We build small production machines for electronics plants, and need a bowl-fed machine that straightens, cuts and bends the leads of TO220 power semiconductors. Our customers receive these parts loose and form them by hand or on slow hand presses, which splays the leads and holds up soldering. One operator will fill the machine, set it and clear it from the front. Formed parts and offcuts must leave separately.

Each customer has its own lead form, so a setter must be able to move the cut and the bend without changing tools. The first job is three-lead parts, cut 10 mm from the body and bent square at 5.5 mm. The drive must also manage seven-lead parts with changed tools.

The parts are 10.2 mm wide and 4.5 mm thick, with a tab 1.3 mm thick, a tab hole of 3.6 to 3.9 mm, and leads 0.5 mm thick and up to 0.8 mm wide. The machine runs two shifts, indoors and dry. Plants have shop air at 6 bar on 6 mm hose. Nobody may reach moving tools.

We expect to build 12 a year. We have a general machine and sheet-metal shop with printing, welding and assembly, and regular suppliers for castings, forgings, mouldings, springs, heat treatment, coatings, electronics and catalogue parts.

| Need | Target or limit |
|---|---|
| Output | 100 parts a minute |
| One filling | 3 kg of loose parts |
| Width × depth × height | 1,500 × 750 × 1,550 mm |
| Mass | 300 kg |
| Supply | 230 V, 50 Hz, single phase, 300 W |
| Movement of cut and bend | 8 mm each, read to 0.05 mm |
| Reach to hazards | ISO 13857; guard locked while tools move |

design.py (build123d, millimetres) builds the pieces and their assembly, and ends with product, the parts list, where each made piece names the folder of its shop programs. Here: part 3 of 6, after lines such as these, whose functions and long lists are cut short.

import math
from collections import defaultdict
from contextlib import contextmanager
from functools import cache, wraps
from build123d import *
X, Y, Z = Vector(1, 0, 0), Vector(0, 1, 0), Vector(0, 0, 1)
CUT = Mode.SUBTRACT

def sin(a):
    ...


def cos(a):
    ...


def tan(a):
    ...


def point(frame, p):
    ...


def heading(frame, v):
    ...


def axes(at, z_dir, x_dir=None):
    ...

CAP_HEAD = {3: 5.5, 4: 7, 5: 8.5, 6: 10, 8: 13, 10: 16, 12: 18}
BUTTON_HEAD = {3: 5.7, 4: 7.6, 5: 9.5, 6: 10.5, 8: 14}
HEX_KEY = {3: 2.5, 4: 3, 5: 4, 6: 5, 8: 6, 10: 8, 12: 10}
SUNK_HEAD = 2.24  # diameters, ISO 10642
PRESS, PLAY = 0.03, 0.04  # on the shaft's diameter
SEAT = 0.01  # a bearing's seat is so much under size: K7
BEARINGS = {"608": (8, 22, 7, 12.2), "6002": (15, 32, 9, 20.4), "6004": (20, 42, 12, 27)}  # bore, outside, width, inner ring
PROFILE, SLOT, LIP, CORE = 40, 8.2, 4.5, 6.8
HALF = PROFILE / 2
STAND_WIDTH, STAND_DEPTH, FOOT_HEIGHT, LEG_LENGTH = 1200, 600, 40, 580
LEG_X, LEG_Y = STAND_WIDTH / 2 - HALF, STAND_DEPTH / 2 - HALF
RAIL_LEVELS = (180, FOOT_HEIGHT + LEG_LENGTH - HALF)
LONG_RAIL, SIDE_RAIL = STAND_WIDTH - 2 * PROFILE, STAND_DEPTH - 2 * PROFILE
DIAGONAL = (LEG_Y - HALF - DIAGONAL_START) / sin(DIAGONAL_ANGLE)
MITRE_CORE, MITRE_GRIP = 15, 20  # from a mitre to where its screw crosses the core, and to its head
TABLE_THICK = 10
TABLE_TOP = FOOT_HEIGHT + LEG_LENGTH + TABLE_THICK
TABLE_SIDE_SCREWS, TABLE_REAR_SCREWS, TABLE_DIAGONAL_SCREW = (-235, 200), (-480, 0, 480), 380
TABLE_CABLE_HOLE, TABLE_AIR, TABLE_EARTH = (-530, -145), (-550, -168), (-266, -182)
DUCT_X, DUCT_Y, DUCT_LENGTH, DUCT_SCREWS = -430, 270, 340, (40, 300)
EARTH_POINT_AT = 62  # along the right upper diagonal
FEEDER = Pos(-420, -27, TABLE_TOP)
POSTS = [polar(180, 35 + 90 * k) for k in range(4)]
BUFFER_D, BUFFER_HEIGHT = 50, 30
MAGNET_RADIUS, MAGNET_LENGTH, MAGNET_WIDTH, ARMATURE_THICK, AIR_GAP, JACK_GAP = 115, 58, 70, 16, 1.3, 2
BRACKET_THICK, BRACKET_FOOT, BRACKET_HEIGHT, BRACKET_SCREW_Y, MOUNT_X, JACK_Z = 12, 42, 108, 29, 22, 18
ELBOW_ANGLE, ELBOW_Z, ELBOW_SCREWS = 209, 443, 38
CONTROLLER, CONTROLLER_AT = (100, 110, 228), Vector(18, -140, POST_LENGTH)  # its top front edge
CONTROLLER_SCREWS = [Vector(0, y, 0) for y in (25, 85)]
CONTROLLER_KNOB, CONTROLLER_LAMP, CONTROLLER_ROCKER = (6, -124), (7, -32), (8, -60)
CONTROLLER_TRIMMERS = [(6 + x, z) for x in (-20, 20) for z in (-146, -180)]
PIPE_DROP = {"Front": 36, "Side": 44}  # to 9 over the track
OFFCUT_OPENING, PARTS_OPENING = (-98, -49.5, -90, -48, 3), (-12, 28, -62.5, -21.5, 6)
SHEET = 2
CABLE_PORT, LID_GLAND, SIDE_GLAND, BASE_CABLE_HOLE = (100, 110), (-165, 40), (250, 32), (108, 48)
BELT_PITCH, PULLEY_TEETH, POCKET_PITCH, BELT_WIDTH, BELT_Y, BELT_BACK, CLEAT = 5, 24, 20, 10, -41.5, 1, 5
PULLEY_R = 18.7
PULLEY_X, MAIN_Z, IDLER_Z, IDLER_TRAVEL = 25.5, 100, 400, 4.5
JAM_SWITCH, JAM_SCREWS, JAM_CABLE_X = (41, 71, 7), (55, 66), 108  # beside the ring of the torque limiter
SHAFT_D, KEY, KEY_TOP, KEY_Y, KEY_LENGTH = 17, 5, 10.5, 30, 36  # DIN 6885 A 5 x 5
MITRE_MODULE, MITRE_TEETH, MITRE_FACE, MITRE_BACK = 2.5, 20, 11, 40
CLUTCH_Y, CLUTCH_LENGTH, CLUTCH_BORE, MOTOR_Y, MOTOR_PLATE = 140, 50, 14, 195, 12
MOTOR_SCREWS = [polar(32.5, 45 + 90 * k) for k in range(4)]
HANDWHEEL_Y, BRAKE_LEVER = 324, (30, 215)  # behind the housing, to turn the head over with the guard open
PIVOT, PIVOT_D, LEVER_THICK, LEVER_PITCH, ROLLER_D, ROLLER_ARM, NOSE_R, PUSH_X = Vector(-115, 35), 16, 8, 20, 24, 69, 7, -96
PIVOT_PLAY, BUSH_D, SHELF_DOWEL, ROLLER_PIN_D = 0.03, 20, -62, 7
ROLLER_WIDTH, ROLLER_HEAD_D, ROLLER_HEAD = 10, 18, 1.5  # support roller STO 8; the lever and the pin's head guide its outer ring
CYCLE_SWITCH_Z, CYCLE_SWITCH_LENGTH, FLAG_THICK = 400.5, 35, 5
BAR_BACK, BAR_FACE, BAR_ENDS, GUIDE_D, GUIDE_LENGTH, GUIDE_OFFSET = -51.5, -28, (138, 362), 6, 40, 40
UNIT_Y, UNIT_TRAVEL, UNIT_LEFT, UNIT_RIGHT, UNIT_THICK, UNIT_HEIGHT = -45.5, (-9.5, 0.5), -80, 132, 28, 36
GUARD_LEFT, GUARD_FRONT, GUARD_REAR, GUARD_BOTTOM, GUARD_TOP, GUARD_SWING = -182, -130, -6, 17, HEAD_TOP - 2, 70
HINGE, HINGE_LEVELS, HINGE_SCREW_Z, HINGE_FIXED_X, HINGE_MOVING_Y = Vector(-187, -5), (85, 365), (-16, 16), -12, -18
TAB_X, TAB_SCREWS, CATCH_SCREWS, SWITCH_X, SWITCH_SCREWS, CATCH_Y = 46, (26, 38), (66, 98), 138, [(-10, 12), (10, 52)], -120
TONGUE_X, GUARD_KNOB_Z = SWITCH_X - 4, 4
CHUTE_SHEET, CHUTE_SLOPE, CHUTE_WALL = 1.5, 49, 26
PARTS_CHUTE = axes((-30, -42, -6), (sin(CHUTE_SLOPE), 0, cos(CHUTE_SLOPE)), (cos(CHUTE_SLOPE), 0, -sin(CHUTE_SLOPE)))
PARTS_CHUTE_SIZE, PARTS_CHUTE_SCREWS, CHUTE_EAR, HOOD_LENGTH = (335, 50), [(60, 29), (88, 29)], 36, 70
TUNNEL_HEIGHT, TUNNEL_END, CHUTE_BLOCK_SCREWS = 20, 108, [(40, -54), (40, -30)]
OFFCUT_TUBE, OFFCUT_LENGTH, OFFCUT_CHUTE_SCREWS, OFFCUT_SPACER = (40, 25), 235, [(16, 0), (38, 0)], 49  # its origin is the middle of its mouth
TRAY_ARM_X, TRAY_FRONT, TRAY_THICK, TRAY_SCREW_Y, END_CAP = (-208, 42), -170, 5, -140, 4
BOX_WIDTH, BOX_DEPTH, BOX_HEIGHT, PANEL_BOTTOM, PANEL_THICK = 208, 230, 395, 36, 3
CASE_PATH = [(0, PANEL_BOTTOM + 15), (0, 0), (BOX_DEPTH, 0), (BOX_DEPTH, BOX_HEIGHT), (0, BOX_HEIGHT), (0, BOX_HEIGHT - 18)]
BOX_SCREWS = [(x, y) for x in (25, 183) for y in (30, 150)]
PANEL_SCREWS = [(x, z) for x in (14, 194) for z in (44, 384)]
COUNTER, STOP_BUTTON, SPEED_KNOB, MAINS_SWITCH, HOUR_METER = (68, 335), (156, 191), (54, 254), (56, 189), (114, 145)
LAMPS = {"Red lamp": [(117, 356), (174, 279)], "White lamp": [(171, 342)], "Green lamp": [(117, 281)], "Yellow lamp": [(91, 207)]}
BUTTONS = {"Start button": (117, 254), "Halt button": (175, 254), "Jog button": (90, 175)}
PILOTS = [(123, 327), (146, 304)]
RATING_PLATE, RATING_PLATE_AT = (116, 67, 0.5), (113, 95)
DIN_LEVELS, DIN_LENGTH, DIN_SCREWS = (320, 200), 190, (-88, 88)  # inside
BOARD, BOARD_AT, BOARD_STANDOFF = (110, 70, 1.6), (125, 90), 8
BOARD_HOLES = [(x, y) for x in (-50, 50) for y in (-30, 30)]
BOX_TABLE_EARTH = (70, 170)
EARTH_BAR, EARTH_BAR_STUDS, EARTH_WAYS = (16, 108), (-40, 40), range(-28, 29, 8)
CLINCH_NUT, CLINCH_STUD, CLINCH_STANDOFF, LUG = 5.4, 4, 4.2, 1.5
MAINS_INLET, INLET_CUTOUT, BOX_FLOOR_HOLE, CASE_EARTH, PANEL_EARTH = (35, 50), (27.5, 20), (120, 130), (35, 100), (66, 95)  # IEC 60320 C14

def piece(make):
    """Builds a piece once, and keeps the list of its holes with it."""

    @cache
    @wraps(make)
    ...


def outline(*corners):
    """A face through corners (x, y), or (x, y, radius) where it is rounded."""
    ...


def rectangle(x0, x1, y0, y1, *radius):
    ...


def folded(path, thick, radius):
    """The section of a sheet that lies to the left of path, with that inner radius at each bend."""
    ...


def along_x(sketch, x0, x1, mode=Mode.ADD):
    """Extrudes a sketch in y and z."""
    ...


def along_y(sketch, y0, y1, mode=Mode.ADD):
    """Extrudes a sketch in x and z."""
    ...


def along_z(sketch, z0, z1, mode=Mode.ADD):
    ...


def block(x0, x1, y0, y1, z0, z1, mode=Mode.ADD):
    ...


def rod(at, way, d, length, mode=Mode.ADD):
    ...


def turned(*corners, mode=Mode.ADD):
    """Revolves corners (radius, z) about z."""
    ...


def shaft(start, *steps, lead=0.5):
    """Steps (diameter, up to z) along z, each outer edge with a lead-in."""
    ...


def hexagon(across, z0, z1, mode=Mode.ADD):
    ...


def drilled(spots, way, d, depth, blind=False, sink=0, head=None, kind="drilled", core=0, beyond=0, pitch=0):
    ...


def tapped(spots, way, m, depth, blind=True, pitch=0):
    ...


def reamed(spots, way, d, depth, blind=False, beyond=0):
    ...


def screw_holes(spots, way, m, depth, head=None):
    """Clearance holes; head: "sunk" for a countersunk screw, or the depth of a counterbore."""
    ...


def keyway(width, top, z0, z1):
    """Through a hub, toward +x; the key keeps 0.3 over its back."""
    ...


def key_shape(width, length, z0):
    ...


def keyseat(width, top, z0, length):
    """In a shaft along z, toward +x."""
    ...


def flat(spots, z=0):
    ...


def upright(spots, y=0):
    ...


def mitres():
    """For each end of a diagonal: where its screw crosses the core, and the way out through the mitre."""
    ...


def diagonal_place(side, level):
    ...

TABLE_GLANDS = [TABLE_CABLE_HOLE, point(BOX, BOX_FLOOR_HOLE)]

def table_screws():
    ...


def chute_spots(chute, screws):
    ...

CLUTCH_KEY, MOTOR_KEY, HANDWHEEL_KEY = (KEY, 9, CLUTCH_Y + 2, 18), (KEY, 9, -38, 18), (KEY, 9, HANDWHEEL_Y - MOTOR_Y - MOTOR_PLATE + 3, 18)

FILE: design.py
@piece
def make_guard_tab():
    """Carries the knob, and is stop and keeper for the magnet catch."""
    with BuildPart() as tab:
        along_y(rectangle(-9, 9, -18, TAB_SCREWS[1] + 8, 4), -5, 0)
        tapped(upright([(0, z) for z in TAB_SCREWS]), -Y, 4, 5, blind=False)
        tapped([(0, 0, GUARD_KNOB_Z)], -Y, 5, 5, blind=False)
    return tab.part


def trough(width, height):
    """The path of a chute's section."""
    return [(-width / 2, height), (-width / 2, 0), (width / 2, 0), (width / 2, height)]


PARTS_TROUGH, HOOD_TROUGH = trough(PARTS_CHUTE_SIZE[1], CHUTE_EAR), trough(PARTS_CHUTE_SIZE[1] + 2 * CHUTE_SHEET, 44)
CHUTE_BLOCK_SIDES = [PARTS_CHUTE.position.Y + side * (PARTS_CHUTE_SIZE[1] / 2 - CHUTE_SHEET) for side in (-1, 1)]


@piece
def make_chute_block():
    """Carries the parts chute under the base, and roofs its upper end."""
    roof, heel = CHUTE_SHEET + TUNNEL_HEIGHT, 2 * CHUTE_SHEET + 0.2
    end, throat, toe, start = chute_spots(PARTS_CHUTE, [(TUNNEL_END, roof), (30, roof), (30, heel), (-1, heel)])
    with BuildPart() as mouth:
        along_y(outline((start[0], 0), (end[0], 0), (*end, 1), (*throat, 7), toe, start), *CHUTE_BLOCK_SIDES)
        along_z(rectangle(*PARTS_OPENING), end[1], 0, CUT)
        tapped(flat(CHUTE_BLOCK_SCREWS), -Z, 6, 13)
        for y, way in zip(CHUTE_BLOCK_SIDES, (Y, -Y)):
            tapped(upright(chute_spots(PARTS_CHUTE, PARTS_CHUTE_SCREWS), y), way, 5, 13)
    return mouth.part


@piece
def make_parts_chute():
    (length, width), top = PARTS_CHUTE_SIZE, CHUTE_EAR + 1
    with BuildPart() as chute:
        along_x(folded(PARTS_TROUGH, CHUTE_SHEET, CHUTE_SHEET), 0, length)
        along_y(outline((0, 8), (0, top), ((top - 8) / tan(CHUTE_SLOPE), top)), -width, width, CUT)
        along_y(outline((TUNNEL_END - 12, top), (TUNNEL_END, CHUTE_WALL, 5), (length + 1, CHUTE_WALL), (length + 1, top)), -width, width, CUT)
        for side in (-1, 1):
            screw_holes(upright(PARTS_CHUTE_SCREWS, side * width / 2), -Y * side, 5, CHUTE_SHEET)
    return chute.part


@piece
def make_chute_hood():
    """Keeps the parts from jumping past the box."""
    with BuildPart() as hood:
        along_x(folded(HOOD_TROUGH, CHUTE_SHEET, CHUTE_SHEET), 0, HOOD_LENGTH)
    return hood.part


@piece
def make_offcut_chute():
    """A tube, its mouth cut level."""
    y, z = (size / 2 for size in OFFCUT_TUBE)
    with BuildPart() as chute:
        for wall, mode in ((0, Mode.ADD), (CHUTE_SHEET, CUT)):
            along_x(rectangle(wall - y, y - wall, wall - z, z - wall, 2 * CHUTE_SHEET - wall), -2 * z, OFFCUT_LENGTH, mode)
        split(bisect_by=Plane((0, 0, 0), z_dir=(sin(CHUTE_SLOPE), 0, -cos(CHUTE_SLOPE))))
        screw_holes(upright(OFFCUT_CHUTE_SCREWS, -y), Y, 4, CHUTE_SHEET)
        drilled(upright(OFFCUT_CHUTE_SCREWS, y), -Y, 8, CHUTE_SHEET)  # for the screws' heads
    return chute.part


# ---------------------------------------------------------------- Control box

DIN_SPOTS = [(BOX_WIDTH / 2 + x, z) for z in DIN_LEVELS for x in DIN_SCREWS]
EARTH_BAR_SPOTS = [(EARTH_BAR[0], EARTH_BAR[1] + z) for z in EARTH_BAR_STUDS]
BOARD_SPOTS = [(BOARD_AT[0] + x, BOARD_AT[1] + z) for x, z in BOARD_HOLES]


@piece
def make_control_case():
    with BuildPart() as case:
        along_x(folded(CASE_PATH, SHEET, SHEET), SHEET, BOX_WIDTH - SHEET)
        with BuildSketch(Plane.XZ.offset(-BOX_DEPTH)):  # vents
            with Locations((BOX_WIDTH / 2, 262), (BOX_WIDTH / 2, 136)):
                with GridLocations(10, 0, 15, 1):
                    SlotOverall(20, 3, rotation=90)
        extrude(amount=SHEET, mode=CUT)
        screw_holes(flat(BOX_SCREWS), Z, 6, SHEET)
        drilled(flat([BOX_FLOOR_HOLE, BOX_TABLE_EARTH]), Z, 17, SHEET)
        along_y(Pos(MAINS_INLET) * rectangle(*[side * size / 2 for size in INLET_CUTOUT for side in (-1, 1)]), BOX_DEPTH - SHEET, BOX_DEPTH, CUT)
        drilled(upright(PANEL_SCREWS), Y, CLINCH_NUT, SHEET)
        drilled(upright([*DIN_SPOTS, CASE_EARTH, *EARTH_BAR_SPOTS], BOX_DEPTH), -Y, CLINCH_STUD, SHEET)
        drilled(upright(BOARD_SPOTS, BOX_DEPTH), -Y, CLINCH_STANDOFF, SHEET)
    return case.part


def case_side():
    along_x(rectangle(0, BOX_DEPTH, 0, BOX_HEIGHT, 2 * SHEET), 0, SHEET)


@piece
def make_outer_side():
    with BuildPart() as side:
        case_side()
    return side.part


@piece
def make_inner_side():
    with BuildPart() as side:
        case_side()
        drilled([(0, *CABLE_PORT)], X, 34, SHEET)
    return side.part


@piece
def make_panel():
    t = PANEL_THICK
    with BuildPart() as panel:
        along_y(rectangle(0, BOX_WIDTH, PANEL_BOTTOM, BOX_HEIGHT, 2), -t, 0)
        for (x, z), width, height in ((COUNTER, 37, 37), (HOUR_METER, 26, 12)):
            block(x - width / 2, x + width / 2, -t, 0, z - height / 2, z + height / 2, CUT)
        screw_holes(upright(PANEL_SCREWS, -t), Y, 4, t)
        drilled(upright([STOP_BUTTON], -t), Y, 22.5, t)  # IEC 60947-5-1
        drilled(upright(BUTTONS.values(), -t), Y, 16.2, t)
        drilled(upright([SPEED_KNOB, MAINS_SWITCH, *[p for spots in LAMPS.values() for p in spots]], -t), Y, 10.2, t)
        drilled(upright(PILOTS, -t), Y, 5, t)
        drilled(upright([PANEL_EARTH]), -Y, CLINCH_STUD, t)  # the rating plate covers it
    return panel.part


@piece
def make_rating_plate():
    width, height, thick = RATING_PLATE
    with BuildPart() as plate:
        along_z(rectangle(-width / 2, width / 2, -height / 2, height / 2, 6), 0, thick)
    return plate.part


@piece
def make_interface_board():
    """Feeds the sensors, and switches brake and feeder for the controller; the brake has its plus from the safety contacts."""
    width, height, thick = BOARD
    with BuildPart() as board:
        along_z(rectangle(-width / 2, width / 2, -height / 2, height / 2), 0, thick)
        drilled(flat(BOARD_HOLES, thick), -Z, 3.2, thick)
    return board.part


# ---------------------------------------------------------------- Bought: standard parts


@piece
def make_screw(m, length):
    with BuildPart() as screw:
        r, head = m / 2, CAP_HEAD[m] / 2
        turned((0, -length), (r - 0.4, -length), (r, 0.4 - length), (r, 0), (head, 0), (head, 0.9 * m), (head - 0.1 * m, m), (0, m))
        hexagon(HEX_KEY[m], 0.45 * m, m, CUT)
    return screw.part


@piece
def make_button_screw(m, length):
    with BuildPart() as screw:
        r, head = m / 2, BUTTON_HEAD[m] / 2
        turned((0, -length), (r - 0.4, -length), (r, 0.4 - length), (r, 0), (head, 0), (head, 0.08 * m), (0.9 * head, 0.22 * m), (0.45 * head, 0.55 * m), (0, 0.55 * m))
        hexagon(0.6 * m, 0.15 * m, m, CUT)
    return screw.part


@piece
def make_sunk_screw(m, length):
    with BuildPart() as screw:
        r, head = m / 2, SUNK_HEAD * m / 2
        turned((0, -length), (r - 0.4, -length), (r, 0.4 - length), (r, r - head), (head, 0), (0, 0))
        hexagon(0.6 * m, -0.44 * m, 0, CUT)
    return screw.part


@piece
def make_set_screw(m, length):
    with BuildPart() as screw:
        shaft(-length, (m, 0), lead=0.4)
        hexagon(m / 2, -0.45 * m, 0, CUT)
    return screw.part


@piece
def make_washer(bore, outside, thick):
    with BuildPart() as washer:
        turned((bore / 2, 0), (outside / 2, 0), (outside / 2, thick), (bore / 2, thick))
    return washer.part


@piece
def make_thin_nut(m, pitch, across):
    with BuildPart() as nut:
        hexagon(across, 0, 3)
        tapped([(0, 0, 0)], Z, m, 3, blind=False, pitch=pitch)
    return nut.part


@piece
def make_dowel(d, length):
    with BuildPart() as dowel:
        shaft(0, (d, length))
    return dowel.part


@piece
def make_key(width, length):
    """Its back at x = 0, from z = 0."""
    with BuildPart() as key:
        along_x(key_shape(width - 0.02, length - 0.1, 0.05), -width, 0)
    return key.part


@piece
def make_inner_ring(size):
    bore, _, width, ring = BEARINGS[size]
    with BuildPart() as inner:
        turned((bore / 2, 0), (ring / 2, 0), (ring / 2, width), (bore / 2, width))
    return inner.part


@piece
def make_outer_ring(size):
    """With its balls and seals."""
    _, outside, width, ring = BEARINGS[size]
    seal, race = ring / 2 + 0.05, outside / 2 - 2
    with BuildPart() as outer:
        turned((seal, 0.3), (race, 0.3), (race, 0), (outside / 2, 0), (outside / 2, width), (race, width), (race, width - 0.3), (seal, width - 0.3))
    return outer.part


@piece
def make_slot_nut(m):
    """z = 0 is the face of the profile."""
    with BuildPart() as nut:
        along_x(outline((-3.9, -1.5), (-3.9, -LIP), (-6.5, -LIP), (-6.5, -10), (6.5, -10), (6.5, -LIP), (3.9, -LIP), (3.9, -1.5)), -10, 10)
        tapped([(0, 0, -1.5)], -Z, m, 8.5, blind=False)
    return nut.part


@piece
def make_foot():
    with BuildPart() as foot:
        turned((0, 0), (25, 0, 2), (25, 26, 6), (8, 30), (0, 30))
        hexagon(15, 30, FOOT_HEIGHT)
        rod((0, 0, FOOT_HEIGHT), Z, 8, 22)
    return foot.part


@piece
def make_end_cap():
    with BuildPart() as cap:
        along_z(rectangle(-HALF, HALF, -HALF, HALF, 3), -END_CAP, 0)
        rod((0, 0, 0), Z, CORE + 0.04, 10)
    return cap.part


@piece
def make_earth_point():
    with BuildPart() as earth:
        turned((0, 0), (12, 0), (12, 18, 7), (0, 18))
        drilled([(0, 0, 18)], -Z, 5.5, 18, head=(9, 8))
    return earth.part


@piece
def make_cable_duct():
    with BuildPart() as duct:
        along_x(rectangle(-15, 15, 0, 25, 2), 0, DUCT_LENGTH)
        block(0, DUCT_LENGTH, -13, 13, 2, 23, CUT)
        drilled([(x, 0, 25) for x in DUCT_SCREWS], -Z, 4.5, 25, head=(9, 23))
    return duct.part


@piece
def make_grommet(d, bore, grip):
    """Its flange lies on z = 0."""
    with BuildPart() as grommet:
        turned((bore / 2, 2), (d / 2 + 2, 2), (d / 2 + 2, 0), (d / 2, 0), (d / 2, -grip), (d / 2 + 0.5, -grip), (d / 2 - 0.4, -grip - 2), (bore / 2, -grip - 2))
    return grommet.part


@piece
def make_cable_gland():
    with BuildPart() as gland:
        turned((3.5, -15), (8, -15), (8, 0), (9, 0), (9, 17, 3), (3.5, 17))
        hexagon(19, 0, 4)
        rod((0, 0, 0), Z, 7, 4, CUT)
    return gland.part


# ---------------------------------------------------------------- Bought: feeder


@piece
def make_buffer():
    with BuildPart() as buffer:
        r = BUFFER_D / 2
        turned((0, 0), (r, 0), (r, 3), (r - 2, BUFFER_HEIGHT / 2, 30), (r, BUFFER_HEIGHT - 3), (r, BUFFER_HEIGHT), (4, BUFFER_HEIGHT), (4, BUFFER_HEIGHT + 13), (0, BUFFER_HEIGHT + 13))
        tapped([(0, 0, 0)], Z, 8, 12)
    return buffer.part


@piece
def make_magnet():
    """An E core with its potted coil; the poles lie at y = 0."""
    half = MAGNET_WIDTH / 2
    with BuildPart() as magnet:
        along_y(rectangle(-half, half, -30, 30, 3), MAGNET_LENGTH - 14, MAGNET_LENGTH)
        along_y(rectangle(-half + 2, half - 2, -38, 38, 12), 4, MAGNET_LENGTH - 14)
        for x, width in ((-27, 12), (0, 22), (27, 12)):
            block(x - width / 2, x + width / 2, 0, 4, -24, 24)
        tapped([(x, MAGNET_LENGTH, 0) for x in (-MOUNT_X, MOUNT_X)], -Y, 8, 13)
    return magnet.part

@piece
def make_armature():
    with BuildPart() as armature:
        block(-MAGNET_WIDTH / 2, MAGNET_WIDTH / 2, -ARMATURE_THICK, 0, -25, 25)
        tapped([(x, -ARMATURE_THICK, 0) for x in (-MOUNT_X, MOUNT_X)], Y, 8, ARMATURE_THICK, blind=False)
    return armature.part


@piece
def make_conduit_socket():
    with BuildPart() as socket:
        along_x(rectangle(-13, 13, -47, 47, 10), 0, 3)
        rod((0, 0, 0), X, 36, 26)
        rod((26, 0, 0), X, 24, 10)
        drilled([(0, 0, 0)], X, 15, 36)
        screw_holes([(0, 0, z) for z in (-ELBOW_SCREWS, ELBOW_SCREWS)], X, 4, 3)
    return socket.part


@piece
def make_thumb_screw():
    with BuildPart() as screw:
        shaft(-16, (6, 0), (12, 12), (24, 20), lead=0.6)
    return screw.part


ELBOW_HEIGHT, ELBOW_REACH = 8, 18


@piece
def make_air_fitting():
    with BuildPart() as fitting:
        shaft(-4, (5, 0), (10, ELBOW_HEIGHT + 6), lead=0.4)
        rod((0, 0, ELBOW_HEIGHT), X, 9.5, ELBOW_REACH)
        drilled([(0, 0, -4)], Z, 2.5, ELBOW_HEIGHT + 5, kind="flat")
        drilled([(ELBOW_REACH, 0, ELBOW_HEIGHT)], -X, 2.5, ELBOW_REACH, head=(6, 11), kind="flat")
    return fitting.part


@piece
def make_air_inlet():
    with BuildPart() as union:
        shaft(-TABLE_THICK - 12, (12, 0), (10, 10))
        hexagon(14, 0, 4)
        rod((0, 0, -TABLE_THICK - 12), Z, 6, TABLE_THICK + 22, CUT)
    return union.part


def pipe_path(name):
    drop = PIPE_DROP[name]
    return [Vector(0, 0, -4), Vector(0, 0, drop - 5), Vector(3, 10, drop)]


@piece
def make_blow_pipe(name):
    """Blows along the track and toward the wall: it drives the parts on, and keeps them in file."""
    with BuildPart() as pipe:
        with BuildLine() as bent:
            FilletPolyline(*pipe_path(name), radius=4)
        shaft(-4, (5, 0), (8, 4), lead=0.4)
        for d, mode in ((3, Mode.ADD), (1.5, CUT)):
            sweep(Plane.XY.offset(-4) * Face(Wire.make_circle(d / 2)), bent.line, mode=mode)
    return pipe.part


@piece
def make_regulator():
    """With its gauge, two throttles and a shut-off valve; its back at y = 0."""
    with BuildPart() as regulator:
        along_y(rectangle(-20, 20, -28, 28, 4), -28, 0)
        rod((0, -28, -9), -Y, 34, 12)
        for x, z, way in ((-8, 28, Z), (8, 28, Z), (0, -28, -Z)):
            rod((x, -16, z), way, 11, 12)
        rod((-20, -14, 8), -X, 16, 10)
        drilled([(-30, -14, 8)], X, 6, 8, kind="flat")
        screw_holes([(0, -28, 18)], Y, 5, 28, head=3)
    return regulator.part


@piece
def make_air_tap():
    with BuildPart() as tap:
        rod((0, 0, 0), X, 6.02, 8)
        along_y(outline((0, -8), (0, 8), (-52, 6, 4), (-52, -6, 4)), -5, 5)
    return tap.part


CONTROLLER_SOCKETS = [Vector(x, 22, -CONTROLLER[2]) for x in (-26, 22)]
FEEDER_SOCKET = Vector(-CONTROLLER[0] / 2, 60, -22)


@piece
def make_feeder_controller():
    width, depth, height = CONTROLLER
    with BuildPart() as controller:
        along_z(rectangle(-width / 2, width / 2, 0, depth, 4), -height, 0)
        tapped(CONTROLLER_SCREWS, -Z, 6, 12)
        drilled(upright([CONTROLLER_KNOB, CONTROLLER_LAMP, CONTROLLER_ROCKER, *CONTROLLER_TRIMMERS]), Y, 6, 8, kind="flat")
        drilled(CONTROLLER_SOCKETS, Z, 10, 5, kind="flat")
        drilled([FEEDER_SOCKET], X, 16, 8, kind="flat")
    return controller.part


@piece
def make_knob(d, height):
    with BuildPart() as knob:
        turned((0, -8), (3.01, -8), (3.01, 0), (d / 2, 0), (0.43 * d, height, 1), (0, height))
    return knob.part


@piece
def make_controller_rocker():
    with BuildPart() as rocker:
        rod((0, 0, 0), -Z, 6.02, 8)
        block(-14, 14, -11, 11, 0, 2)
        along_y(outline((-11, 2), (11, 2), (11, 7), (0, 4), (-11, 4)), -8, 8)
    return rocker.part


@piece
def make_angled_plug():
    with BuildPart() as plug:
        rod((0, 0, 0), Z, 10.02, 5)
        along_z(rectangle(-10, 10, -8, 8, 4), -15, 0)
    return plug.part


@piece
def make_feeder_plug():
    """Five poles: earth, the coils on 1 and 2, and 3 and 4 left open for 50 Hz."""
    with BuildPart() as plug:
        rod((0, 0, 0), X, 16.02, 8)
        along_z(rectangle(-27, 0, -13.5, 13.5, 4), -16, 14)
        rod((-13.5, 0, -16), -Z, 22, 16)
    return plug.part


# ---------------------------------------------------------------- Bought: head


def on_belt(s):
    """A place on the belt's land, s along its pitch line from the top of the falling run; y points outward."""
    run, arc = IDLER_Z - MAIN_Z, PULLEY_TEETH * BELT_PITCH / 2
    lap, s = divmod(s, run + arc)
    place = Pos(0, run / 2 - min(s, run)) * Rot(0, 0, 90 + 180 * max(s - run, 0) / arc) * Pos(0, PULLEY_R)
    return Pos(0, run / 2) * Rot(0, 0, 180 * lap) * place


@piece
def make_belt():
    run = IDLER_Z - MAIN_Z
    length = 2 * run + PULLEY_TEETH * BELT_PITCH
    with BuildPart() as belt:
        with BuildSketch(Plane.XZ):
            with Locations((0, run / 2)):
                SlotCenterToCenter(run, 2 * (PULLEY_R + BELT_BACK), rotation=90)
                SlotCenterToCenter(run, 2 * PULLEY_R, rotation=90, mode=CUT)
            with Locations(*[on_belt(s) for s in range(0, length, BELT_PITCH)]):
                Polygon((-1.3, 0.3), (-0.85, -1.2), (0.85, -1.2), (1.3, 0.3), align=None)
            with Locations(*[on_belt(s) for s in range(0, length, POCKET_PITCH)]):
                # A cleat is welded on by a foot 4 long, so that the belt bends under it.
                side = [(2, 0.3), (2, BELT_BACK + 0.6), (4.6, BELT_BACK + 1.8), (3.6, BELT_BACK + CLEAT)]
                Polygon(*side, *[(-x, y) for x, y in side[::-1]], align=None)
        extrude(amount=-BELT_WIDTH)
    return belt.part


def pulley(width):
    with BuildSketch() as rim:
        Circle(PULLEY_R)
        with PolarLocations(PULLEY_R, PULLEY_TEETH):
            Polygon((-1.9, -0.95), (0.2, -1.6), (0.2, 1.6), (-1.9, 0.95), align=None, mode=CUT)
    along_z(rim.sketch, 0, width)


@piece
def make_drive_pulley():
    """With its torque limiter, which lets go at 80 N of belt pull, pushes its ring out, and engages again only in register; drawn as one."""
    with BuildPart() as wheel:
        pulley(12)
        turned((0, 12), (16, 12), (16, 32), (21, 32), (21, 34), (14, 34), (14, 39), (7.5, 39), (7.5, 22), (0, 22))
        reamed([(0, 0, 0)], Z, 12, 22)
        keyway(4, 7.5, 0, 39)
        tapped([(16, 0, 17)], -X, 4, 9, blind=False)
    return wheel.part


@piece
def make_idler_pulley():
    with BuildPart() as wheel:
        pulley(14)
        reamed([(0, 0, 14)], -Z, 22 - SEAT, 14)
    return wheel.part


@piece
def make_mitre_gear():
    """The apex of its cone is the origin; the keyway and a tooth lie toward +x."""
    m, r = MITRE_MODULE, MITRE_MODULE * MITRE_TEETH / 2
    cone = r / cos(45)
    small, base = 1 - MITRE_FACE / cone, cone * cos(20)
    roll = lambda radius: math.sqrt(radius**2 - base**2) / base - math.acos(base / radius)
    flank = [(radius, (math.pi * m / 2 - 0.2) / (2 * cone) + roll(cone) - roll(max(radius, base))) for radius in (cone - 1.6 * m, base, cone, cone + m / 2, cone + m)]
    on_back = lambda h, y=0: Vector(r + h * cos(45), y, r - h * cos(45))
    tooth = [on_back(radius * math.cos(a) - cone, side * radius * math.sin(a)) for side in (1, -1) for radius, a in flank[::side]]
    root, heel = on_back(-1.25 * m), on_back(-1.25 * m - 4)
    with BuildPart() as gear:
        turned((0, root.Z * small), (root.X * small, root.Z * small), (root.X, root.Z), (heel.X, heel.Z), (heel.X, MITRE_BACK), (0, MITRE_BACK))
        with PolarLocations(0, MITRE_TEETH):
            add(Solid.make_loft([Wire.make_polygon([p * f for p in tooth]) for f in (small + 0.01, 0.99)], ruled=True))
        reamed([(0, 0, MITRE_BACK)], -Z, SHAFT_D, MITRE_BACK)
        keyway(KEY, KEY_TOP, 0, MITRE_BACK)
        tapped([(heel.X, 0, MITRE_BACK - 5.5)], -X, 4, heel.X - 10, blind=False)
    return gear.part


@piece
def make_slip_clutch():
    with BuildPart() as clutch:
        shaft(0, (30, 14), (42, CLUTCH_LENGTH - 14), (30, CLUTCH_LENGTH), lead=1)
        reamed([(0, 0, 0)], Z, CLUTCH_BORE, CLUTCH_LENGTH)
        keyway(*CLUTCH_KEY[:2], 0, CLUTCH_LENGTH)
        tapped([(15, 0, z) for z in (7, CLUTCH_LENGTH - 7)], -X, 6, 6.5, blind=False)
    return clutch.part


@piece
def make_gearmotor():
    """Origin in its flange, on the output's axis. The motor stands upright, its brake and fan on top."""
    with BuildPart() as motor:
        along_y(rectangle(-40, 57, -40, 55, 10), 0, 60)
        rod((0, 0, 0), -Y, 40 - PLAY, 4)
        with BuildSketch(mode=Mode.PRIVATE) as ribs:
            Circle(44)
            with PolarLocations(45, 20):
                Rectangle(10, 3)
        for d, z0, z1 in ((56, 55, 68), (90, 68, 80), (100, 200, 240), (84, 240, 275)):
            rod((30, 30, z0), Z, d, z1 - z0)
        along_z(Pos(30, 30) * ribs.sketch, 80, 200)
        along_x(rectangle(0, 60, 120, 190, 5), 70, 112)
        rod((BRAKE_LEVER[0], 30, BRAKE_LEVER[1]), Y, 8, HANDWHEEL_Y - MOTOR_Y - MOTOR_PLATE)  # lifts the brake
        rod((0, -4, 0), Y, CLUTCH_BORE + 0.1, 64, CUT)
        rod((0, 10, 0), Y, 24.1, 40.2, CUT)
        tapped([(p.X, 0, p.Y) for p in MOTOR_SCREWS], Y, 6, 11)
    return motor.part


@piece
def make_gearmotor_shaft():
    with BuildPart() as output:
        shaft(-42, (CLUTCH_BORE, 10.1), (24, 50.1), (CLUTCH_BORE, HANDWHEEL_KEY[2] + 22))
        keyseat(*MOTOR_KEY)
        keyseat(*HANDWHEEL_KEY)
    return output.part


@piece
def make_handwheel():
    """A smooth disc without a handle."""
    with BuildPart() as wheel:
        turned((0, 0), (16, 0), (16, 16, 2), (62, 22), (62, 14, 6), (80, 14, 8), (80, 34, 8), (62, 34, 3), (60, 28), (16, 25), (0, 25))
        reamed([(0, 0, 0)], Z, CLUTCH_BORE, 25)
        keyway(*HANDWHEEL_KEY[:2], 0, 25)
        tapped([(16, 0, 9)], -X, 6, 7.5, blind=False)
    return wheel.part


@piece
def make_roller():
    """Its inner ring is held between the lever and the pin's head, and its outer ring turns; drawn as one."""
    with BuildPart() as roller:
        r, width, step = ROLLER_D / 2, ROLLER_WIDTH, 0.1
        turned((4, 0), (6, 0), (6, step), (r, step), (r, width - step), (6, width - step), (6, width), (4, width))
    return roller.part


@piece
def make_lever_bush():
    """ISO 2795. The bushes and the rod's supports stand on one another, and space the levers."""
    half = LEVER_PITCH / 2 - 0.02
    with BuildPart() as bush:
        shaft(-half, (BUSH_D + 2 * PRESS, half))
        reamed([(0, 0, half)], -Z, PIVOT_D, 2 * half)
    return bush.part


@piece
def make_guide_screw():
    """Origin at the shoulder."""
    with BuildPart() as screw:
        shaft(-9.5, (5, 0), (GUIDE_D - PLAY, GUIDE_LENGTH), (10, GUIDE_LENGTH + 4.5), lead=0.2)
        hexagon(3, GUIDE_LENGTH + 2, GUIDE_LENGTH + 5, CUT)
    return screw.part


@piece
def make_cycle_switch():
    with BuildPart() as switch:
        shaft(0, (8, CYCLE_SWITCH_LENGTH - 6), (6.5, CYCLE_SWITCH_LENGTH))
    return switch.part


@piece
def make_jam_switch():
    left, right, thick = JAM_SWITCH
    with BuildPart() as switch:
        along_y(rectangle(left, right, -5, 5, 1), -thick, 0)
        screw_holes([(x, -thick, 0) for x in JAM_SCREWS], Y, 3, thick)
    return switch.part


@piece
def make_micrometer_sleeve():
    """z stands out from the carrier's face."""
    with BuildPart() as barrel:
        turned((3.2, -16), (4.99, -16), (4.99, 0), (6, 0), (6, 24), (3.2, 24))
    return barrel.part


@piece
def make_micrometer_spindle():
    edge, tip = -UNIT_TRAVEL[0], -UNIT_THICK - UNIT_TRAVEL[1] - 12
    with BuildPart() as spindle:
        r = 3.175
        groove = [(r, tip + 3.4), (2.2, tip + 3.4), (2.2, tip + 6.6), (r, tip + 6.6)]
        turned((0, tip), (r, tip), *groove, (r, edge + 25), (6.05, edge + 25), (6.05, edge), (7, edge), (8.5, edge + 7), (8.5, 38), (5, 39), (5, 45), (0, 45))
        with PolarLocations(8.5, 25):
            with Locations((0, 0, 30)):
                Box(0.8, 0.8, 14, mode=CUT)
    return spindle.part


@piece
def make_queue_sensor():
    """x points away from the track, z to the front."""
    with BuildPart() as sensor:
        along_z(rectangle(-14, 14, -15, 15, 3), 0, 50)
        rod((-14, 0, 41), -X, 16, 6)
        tapped([(x, 0, 0) for x in (-6, 6)], Z, 4, 8)
    return sensor.part


@piece
def make_hinge_leaf():
    """The fixed half, with the pin and the stop."""
    met = [Vector(0, -s).rotate(Axis.Z, -GUARD_SWING) for s in (8, 16)]
    with BuildPart() as leaf:
        block(-20, 0, 2, -HINGE.Y, -25, 25)
        rod((0, 0, -25), Z, 9, 50)
        rod((0, 0, -8.1), Z, 9.4, 16.2, CUT)
        rod((0, 0, -25), Z, 4, 50)
        along_z(outline(*[(p.X, p.Y) for p in met], (met[1].X, 2), (met[0].X, 2)), -5, 5)
        screw_holes([(HINGE_FIXED_X, 2, z) for z in HINGE_SCREW_Z], Y, 4, 3, "sunk")
    return leaf.part


@piece
def make_hinge_wing():
    face = GUARD_LEFT - HINGE.X
    with BuildPart() as wing:
        rod((0, 0, -8), Z, 9, 16)
        block(2, face, -6, -1, -8, 8)
        block(0, face, -26, -5.5, -25, 25)
        rod((0, 0, -8), Z, 4.1, 16, CUT)
        tapped([(face, HINGE_MOVING_Y, z) for z in HINGE_SCREW_Z], -X, 4, face, blind=False)
    return wing.part


@piece
def make_magnet_catch():
    with BuildPart() as catch:
        block(TAB_X - 10, CATCH_SCREWS[1] + 8, GUARD_FRONT, CATCH_Y + 10, -17, 0)
        screw_holes([(x, CATCH_Y, 0) for x in CATCH_SCREWS], -Z, 4, 17)
    return catch.part


@piece
def make_guard_knob():
    with BuildPart() as knob:
        turned((0, -4), (2.5, -4), (2.5, 0), (7, 0), (5, 20, 4), (12.5, 22, 1.5), (12.5, 28, 3), (0, 30))
    return knob.part


@piece
def make_guard_switch():
    """A spring shoots its bolt through the tongue, and current draws it back once the drive has stopped; drawn with the bolt back."""
    front = GUARD_FRONT - CATCH_Y - 1
    with BuildPart() as switch:
        along_y(rectangle(-18, 18, -37, 0, 3), front, 64)
        block(-9, 6, front, 2, -20, -16, CUT)  # wide, as the tongue swings in
        screw_holes([(x, y, 0) for x, y in SWITCH_SCREWS], -Z, 4, 37)
    return switch.part


@piece
def make_switch_tongue():
    """The bolt of the switch enters its hole."""
    with BuildPart() as tongue:
        along_y(rectangle(-10, 10, -30, TAB_SCREWS[1] + 8, 2), -7, 0)
        block(-10, 10, -1, 0, -30, GUARD_BOTTOM, CUT)
        block(1, 9, -2, 11, -19.5, -16.5)
        drilled([(5, 6.5, -16.5)], -Z, 4, 3)
        tapped(upright([(0, z) for z in TAB_SCREWS]), -Y, 4, 7, blind=False)
    return tongue.part


# ---------------------------------------------------------------- Bought: controls; z stands out from the panel


def neck(m, length):
    shaft(-length, (m - 1, -12), (m, 0), lead=0.3)


@piece
def make_lamp():
    with BuildPart() as lamp:
        neck(10, 28)
        turned((0, 0), (6.5, 0), (6.5, 2), (5.5, 2), (5.5, 8, 4), (0, 8))
    return lamp.part


@piece
def make_button():
    with BuildPart() as button:
        neck(16, 38)
        turned((0, 0), (10.5, 0), (10.5, 6), (8, 6), (8, 9, 1), (0, 9))
    return button.part


@piece
def make_stop_button():
    with BuildPart() as button:
        neck(22, 48)
        turned((0, 0), (15, 0), (15, 10), (11, 10), (11, 18), (20, 20), (20, 28, 3), (0, 31))
    return button.part


@piece
def make_speed_knob():
    with BuildPart() as knob:
        neck(10, 26)
        turned((0, 0), (14, 0), (14, 3), (10, 4), (9, 18, 1), (0, 18))
    return knob.part


@piece
def make_mains_switch():
    with BuildPart() as switch:
        neck(10, 30)
        hexagon(14, 0, 3)
        along_x(outline((-4, 3), (4, 3), (15, 20, 2), (-15, 20, 2)), -3, 3)
    return switch.part


def snap_in(width, height, depth, wall=PANEL_THICK):
    """A bezel, and a body with a catch at each side."""
    block(-width / 2 - 2.5, width / 2 + 2.5, -height / 2 - 2.5, height / 2 + 2.5, 0, 4)
    block(-width / 2 + 0.1, width / 2 - 0.1, -height / 2 + 0.1, height / 2 - 0.1, -depth, 0)
    side, back = width / 2, -wall
    along_y(outline((side + 0.5, back), (-side - 0.5, back), (-side + 0.2, back - 5), (side - 0.2, back - 5)), -3, 3)


@piece
def make_counter():
    with BuildPart() as counter:
        snap_in(37, 37, 65)
        block(-16, 16, 3, 16, 3, 4, CUT)
        with Locations((0, -9, 4)):
            with GridLocations(8.5, 0, 4, 1):
                Box(6, 9, 3)
    return counter.part


@piece
def make_hour_meter():
    with BuildPart() as meter:
        snap_in(26, 12, 35)
        block(-11, 11, -4, 4, 3, 4, CUT)
    return meter.part


@piece
def make_pilot():
    with BuildPart() as pilot:
        turned((0, -12), (2.3, -12), (2.3, -6), (2.85, -PANEL_THICK), (2.45, -PANEL_THICK), (2.45, 0), (3.2, 0), (3.2, 3, 2), (0, 3))
    return pilot.part


@piece
def make_din_rail():
    """EN 60715, 35 x 7.5; its back at y = 0."""
    with BuildPart() as rail:
        along_x(outline((0, -13.5), (0, 13.5), (-6.5, 13.5), (-6.5, 17.5), (-7.5, 17.5), (-7.5, 12.5), (-1, 12.5), (-1, -12.5), (-7.5, -12.5), (-7.5, -17.5), (-6.5, -17.5), (-6.5, -13.5)), -DIN_LENGTH / 2, DIN_LENGTH / 2)
        screw_holes([(x, 0, 0) for x in DIN_SCREWS], -Y, 4, 1)
    return rail.part


@piece
def make_module(width, height, depth):
    """A unit that clips on the rail, its terminals on the two shoulders."""
    half, shoulder = height / 2, -0.65 * depth
    with BuildPart() as module:
        along_x(outline((-4, -half), (-4, half), (shoulder, half), (shoulder, 22), (-depth, 22), (-depth, -22), (shoulder, -22), (shoulder, -half)), -width / 2, width / 2)
        along_x(outline((-4, -16.9), (-4, 16.9), (-6.5, 16.9), (-6.5, 17.5), (-7.5, 17.5), (-7.5, -17.5), (-6.5, -17.5), (-6.5, -16.9)), -width / 2, width / 2, CUT)
        with Locations(Plane.XZ.offset(-shoulder)):
            with GridLocations(6, height - 12, int(width // 6.5), 2):
                Cylinder(2, 8, mode=CUT)
    return module.part


@piece
def make_earth_bar():
    """One screw for each wire; its back at y = 0."""
    end, body = EARTH_BAR_STUDS[1] + 5, EARTH_WAYS[-1] + 5
    with BuildPart() as bar:
        along_y(rectangle(-5, 5, -end, end, 2), -3, 0)
        block(-5, 5, -10, 0, -body, body)
        screw_holes([(0, 0, z) for z in EARTH_BAR_STUDS], -Y, 4, 3)
        drilled([(0, -10, z) for z in EARTH_WAYS], Y, 4, 2, kind="flat")
    return bar.part


@piece
def make_standoff():
    with BuildPart() as standoff:
        turned((1.5, 0), (CLINCH_STANDOFF / 2, 0), (CLINCH_STANDOFF / 2, SHEET + BOARD_STANDOFF), (1.5, SHEET + BOARD_STANDOFF))
    return standoff.part


@piece
def make_clinch_stud():
    with BuildPart() as stud:
        turned((0, 0), (2, 0), (2, 9.5), (1.5, 10), (0, 10))
    return stud.part


@piece
def make_clinch_nut():
    with BuildPart() as nut:
        turned((2, -0.9), (CLINCH_NUT / 2, -0.9), (CLINCH_NUT / 2, 0), (3.95, 0), (3.95, 2), (2, 2))
    return nut.part


@piece
def make_nut(height):
    """M4; what stands over 3.2 is the collar with the nylon ring."""
    with BuildPart() as nut:
        hexagon(7, 0, 3.2)
        rod((0, 0, 0), Z, 6.6, height)
        rod((0, 0, 0), Z, 4, height, CUT)
    return nut.part


INLET_PINS = [(-7, -2), (7, -2), (0, 2)]  # live, neutral, earth


@piece
def make_mains_inlet():
    with BuildPart() as inlet:
        snap_in(*INLET_CUTOUT, 18, SHEET)
        along_z(outline((-12, -8), (12, -8), (12, 3), (7, 8), (-7, 8), (-12, 3)), -13, 4, CUT)
        for x, y in INLET_PINS:
            block(x - 1, x + 1, y - 2, y + 2, -26, -1)
    return inlet.part


# ---------------------------------------------------------------- Assembly, in the order of the work

places, bodies, joins, order = defaultdict(list), defaultdict(list, stand=[]), [], []
_steps, _now = [order], dict(frame=Pos(), body="stand")


@contextmanager
def within(frame=None, body=None):
    """What is fitted inside lies in that frame, and belongs to that body."""
    before = dict(_now)
    _now.update(frame=frame or before["frame"], body=body or before["body"])
    yield
    _now.update(before)


def set_down(name, place=Pos()):
    places[name].append(_now["frame"] * place)
    copy = f"{name}-{len(places[name])}"
    bodies[_now["body"]].append(copy)
    return copy


def put(copies, way=None, travel=40, **how):
    """way: where the copies come from, or a list of moves from their place outward."""
    if isinstance(way, list):
        how["path"] = [heading(_now["frame"], move) for move in way]
    elif way is not None:
        how.update({"from": heading(_now["frame"], Vector(way).normalized()), "travel": travel})
    _steps[-1].append({"put": copies, **how})


def fit(name, place=Pos(), way=None, travel=40, to=None, join="press", **how):
    """Brings one copy in from way, and joins it to another."""
    copy = set_down(name, place)
    put([copy], way, travel, **how)
    joins.extend([copy, other, join] for other in ([to] if isinstance(to, str) else to or []))
    return copy


def fit_all(name, spots, way, travel=40, to=None, join="press"):
    copies = [set_down(name, place) for place in spots]
    put(copies, way, travel)
    joins.extend([copy, to, join] for copy in copies if to)
    return copies


def screws(kind, m, length, spots, way, *further):
    """Screws whose shanks point along way; further: their moves out of a closed room."""
    back = -Vector(way)
    return fit_all(f"{kind} M{m}x{length}", [axes(p, back) for p in spots], [back * (length + 2), *further] if further else back, length + 2)


@contextmanager
def aside(name, way, travel=40):
    """A group that is built on the bench, and then brought in from way."""
    _steps.append([])
    yield
    steps = _steps.pop()
    _steps[-1].append({"group": name, "steps": steps})
    put([f"@{name}"], way, travel)


def bearing(size, place, way, seat, turning, outer_body=None):
    """Both rings go in together; the outer one is pressed into its seat."""
    with within(body=turning):
        inner = set_down(f"Bearing {size} inner ring", place)
    with within(body=outer_body):
        outer = set_down(f"Bearing {size} outer ring", place)
    put([inner, outer], way, 30)
    joins.append([outer, seat, "press"])
    return inner


def slot_nuts(m, spots, length):
    """Slid in from the far end of a profile that lies along z; each spot is (outward, z)."""
    for outward, z in sorted(spots, key=lambda spot: spot[1]):
        fit(f"Slot nut M{m}", axes(Vector(outward) * HALF + Z * z, outward, Z), Z, length - z + 40)


def earth_screw(spot, *further):
    """A lug on a level face that is left bare of paint."""
    fit("Earth lug", Pos(spot), [Z * 15, *further])
    screws("Screw", 4, 10, [spot + Z * LUG], -Z, *further)


def earth_stud(sheet, thick, place):
    """A stud in a sheet, with one lug; z of place points inward, from the sheet's outer face."""
    inward = heading(place, Z)
    fit("Clinch stud M4", place, -inward, to=sheet)
    fit("Earth lug", place * Pos(0, 0, thick), inward)
    fit("Nut M4", place * Pos(0, 0, thick + LUG), inward)


def rail_screws(length):
    """Their heads slide down the slots of the legs, and bear behind the lips."""
    screws("Button screw", 8, 25, [-Z * LIP], Z)
    screws("Button screw", 8, 25, [Z * (length + LIP)], -Z)


# Stand. In each rail's frame x is up.
with within():
    for x in (-LEG_X, LEG_X):
        for y in (-LEG_Y, LEG_Y):
            with aside(f"leg {len(places['Leg']) + 1}", Z, 60):
                fit("Leg", Pos(x, y, FOOT_HEIGHT))
                fit("Foot", Pos(x, y, 0), -Z, 25)
    MITRE_NUT_Y = point(diagonal_place(1, 0), mitres()[0][0]).Y
    MITRE_NUT_X = point(diagonal_place(1, 0), mitres()[1][0]).X
    for level in RAIL_LEVELS:
        top, drop = level == RAIL_LEVELS[1], TABLE_TOP - level + 30
        with aside(f"rear rail at {level}", Z, drop), within(axes((-LONG_RAIL / 2, LEG_Y, level), X, Z)):
            fit("Long rail")
            slot_nuts(5, [(Y, LONG_RAIL / 2 + side * MITRE_NUT_X) for side in (-1, 1)], LONG_RAIL)
            slot_nuts(8, [(X, LONG_RAIL / 2 + x) for x in TABLE_REAR_SCREWS if top], LONG_RAIL)
            rail_screws(LONG_RAIL)
        for side in (-1, 1):
            with aside(f"side rail {side} at {level}", Z, drop), within(axes((side * LEG_X, -SIDE_RAIL / 2, level), Y, Z)):
                fit("Side rail")
                slot_nuts(5, [(Y * -side, SIDE_RAIL / 2 + MITRE_NUT_Y)], SIDE_RAIL)
                slot_nuts(8, [(X, SIDE_RAIL / 2 + y) for y in TABLE_SIDE_SCREWS if top], SIDE_RAIL)
                rail_screws(SIDE_RAIL)
            with within(diagonal_place(side, level)):
                up = Y * side
                with aside(f"diagonal {side} at {level}", up, drop):
                    fit("Diagonal")
                    slot_nuts(8, [(up, TABLE_DIAGONAL_SCREW)] * top, DIAGONAL)
                    slot_nuts(5, [(-up, EARTH_POINT_AT)] * (top and side > 0), DIAGONAL)
                for core, way in mitres():
                    screws("Sunk screw", 5, 30, [core + way * (MITRE_CORE - MITRE_GRIP)], way)
                if top and side > 0:
                    fit("Earth point", axes(Z * EARTH_POINT_AT - up * HALF, -up), -up)
                    screws("Screw", 5, 20, [Z * EARTH_POINT_AT - up * (HALF + 10)], up)

    with aside("table", Z, 300):
        fit("Table", Pos(0, 0, TABLE_TOP))
        fit_all("Cable gland", [axes(p, -Z) for p in flat(TABLE_GLANDS, TABLE_TOP - TABLE_THICK)], -Z)
        with within(FEEDER):
            fit_all("Post", [Pos(p) for p in POSTS], Z)
            screws("Sunk screw", 8, 30, flat(POSTS, -TABLE_THICK), Z)
    screws("Sunk screw", 8, 20, flat(table_screws(), TABLE_TOP), -Z)
    screws("Screw", 8, 10, flat([TABLE_EARTH], TABLE_TOP), -Z)
    fit("Air inlet", Pos(*TABLE_AIR, TABLE_TOP), Z)
    fit("Cable duct", Pos(DUCT_X, DUCT_Y, TABLE_TOP), Z)
    screws("Button screw", 4, 10, [(DUCT_X + x, DUCT_Y, TABLE_TOP + 2) for x in DUCT_SCREWS], -Z)
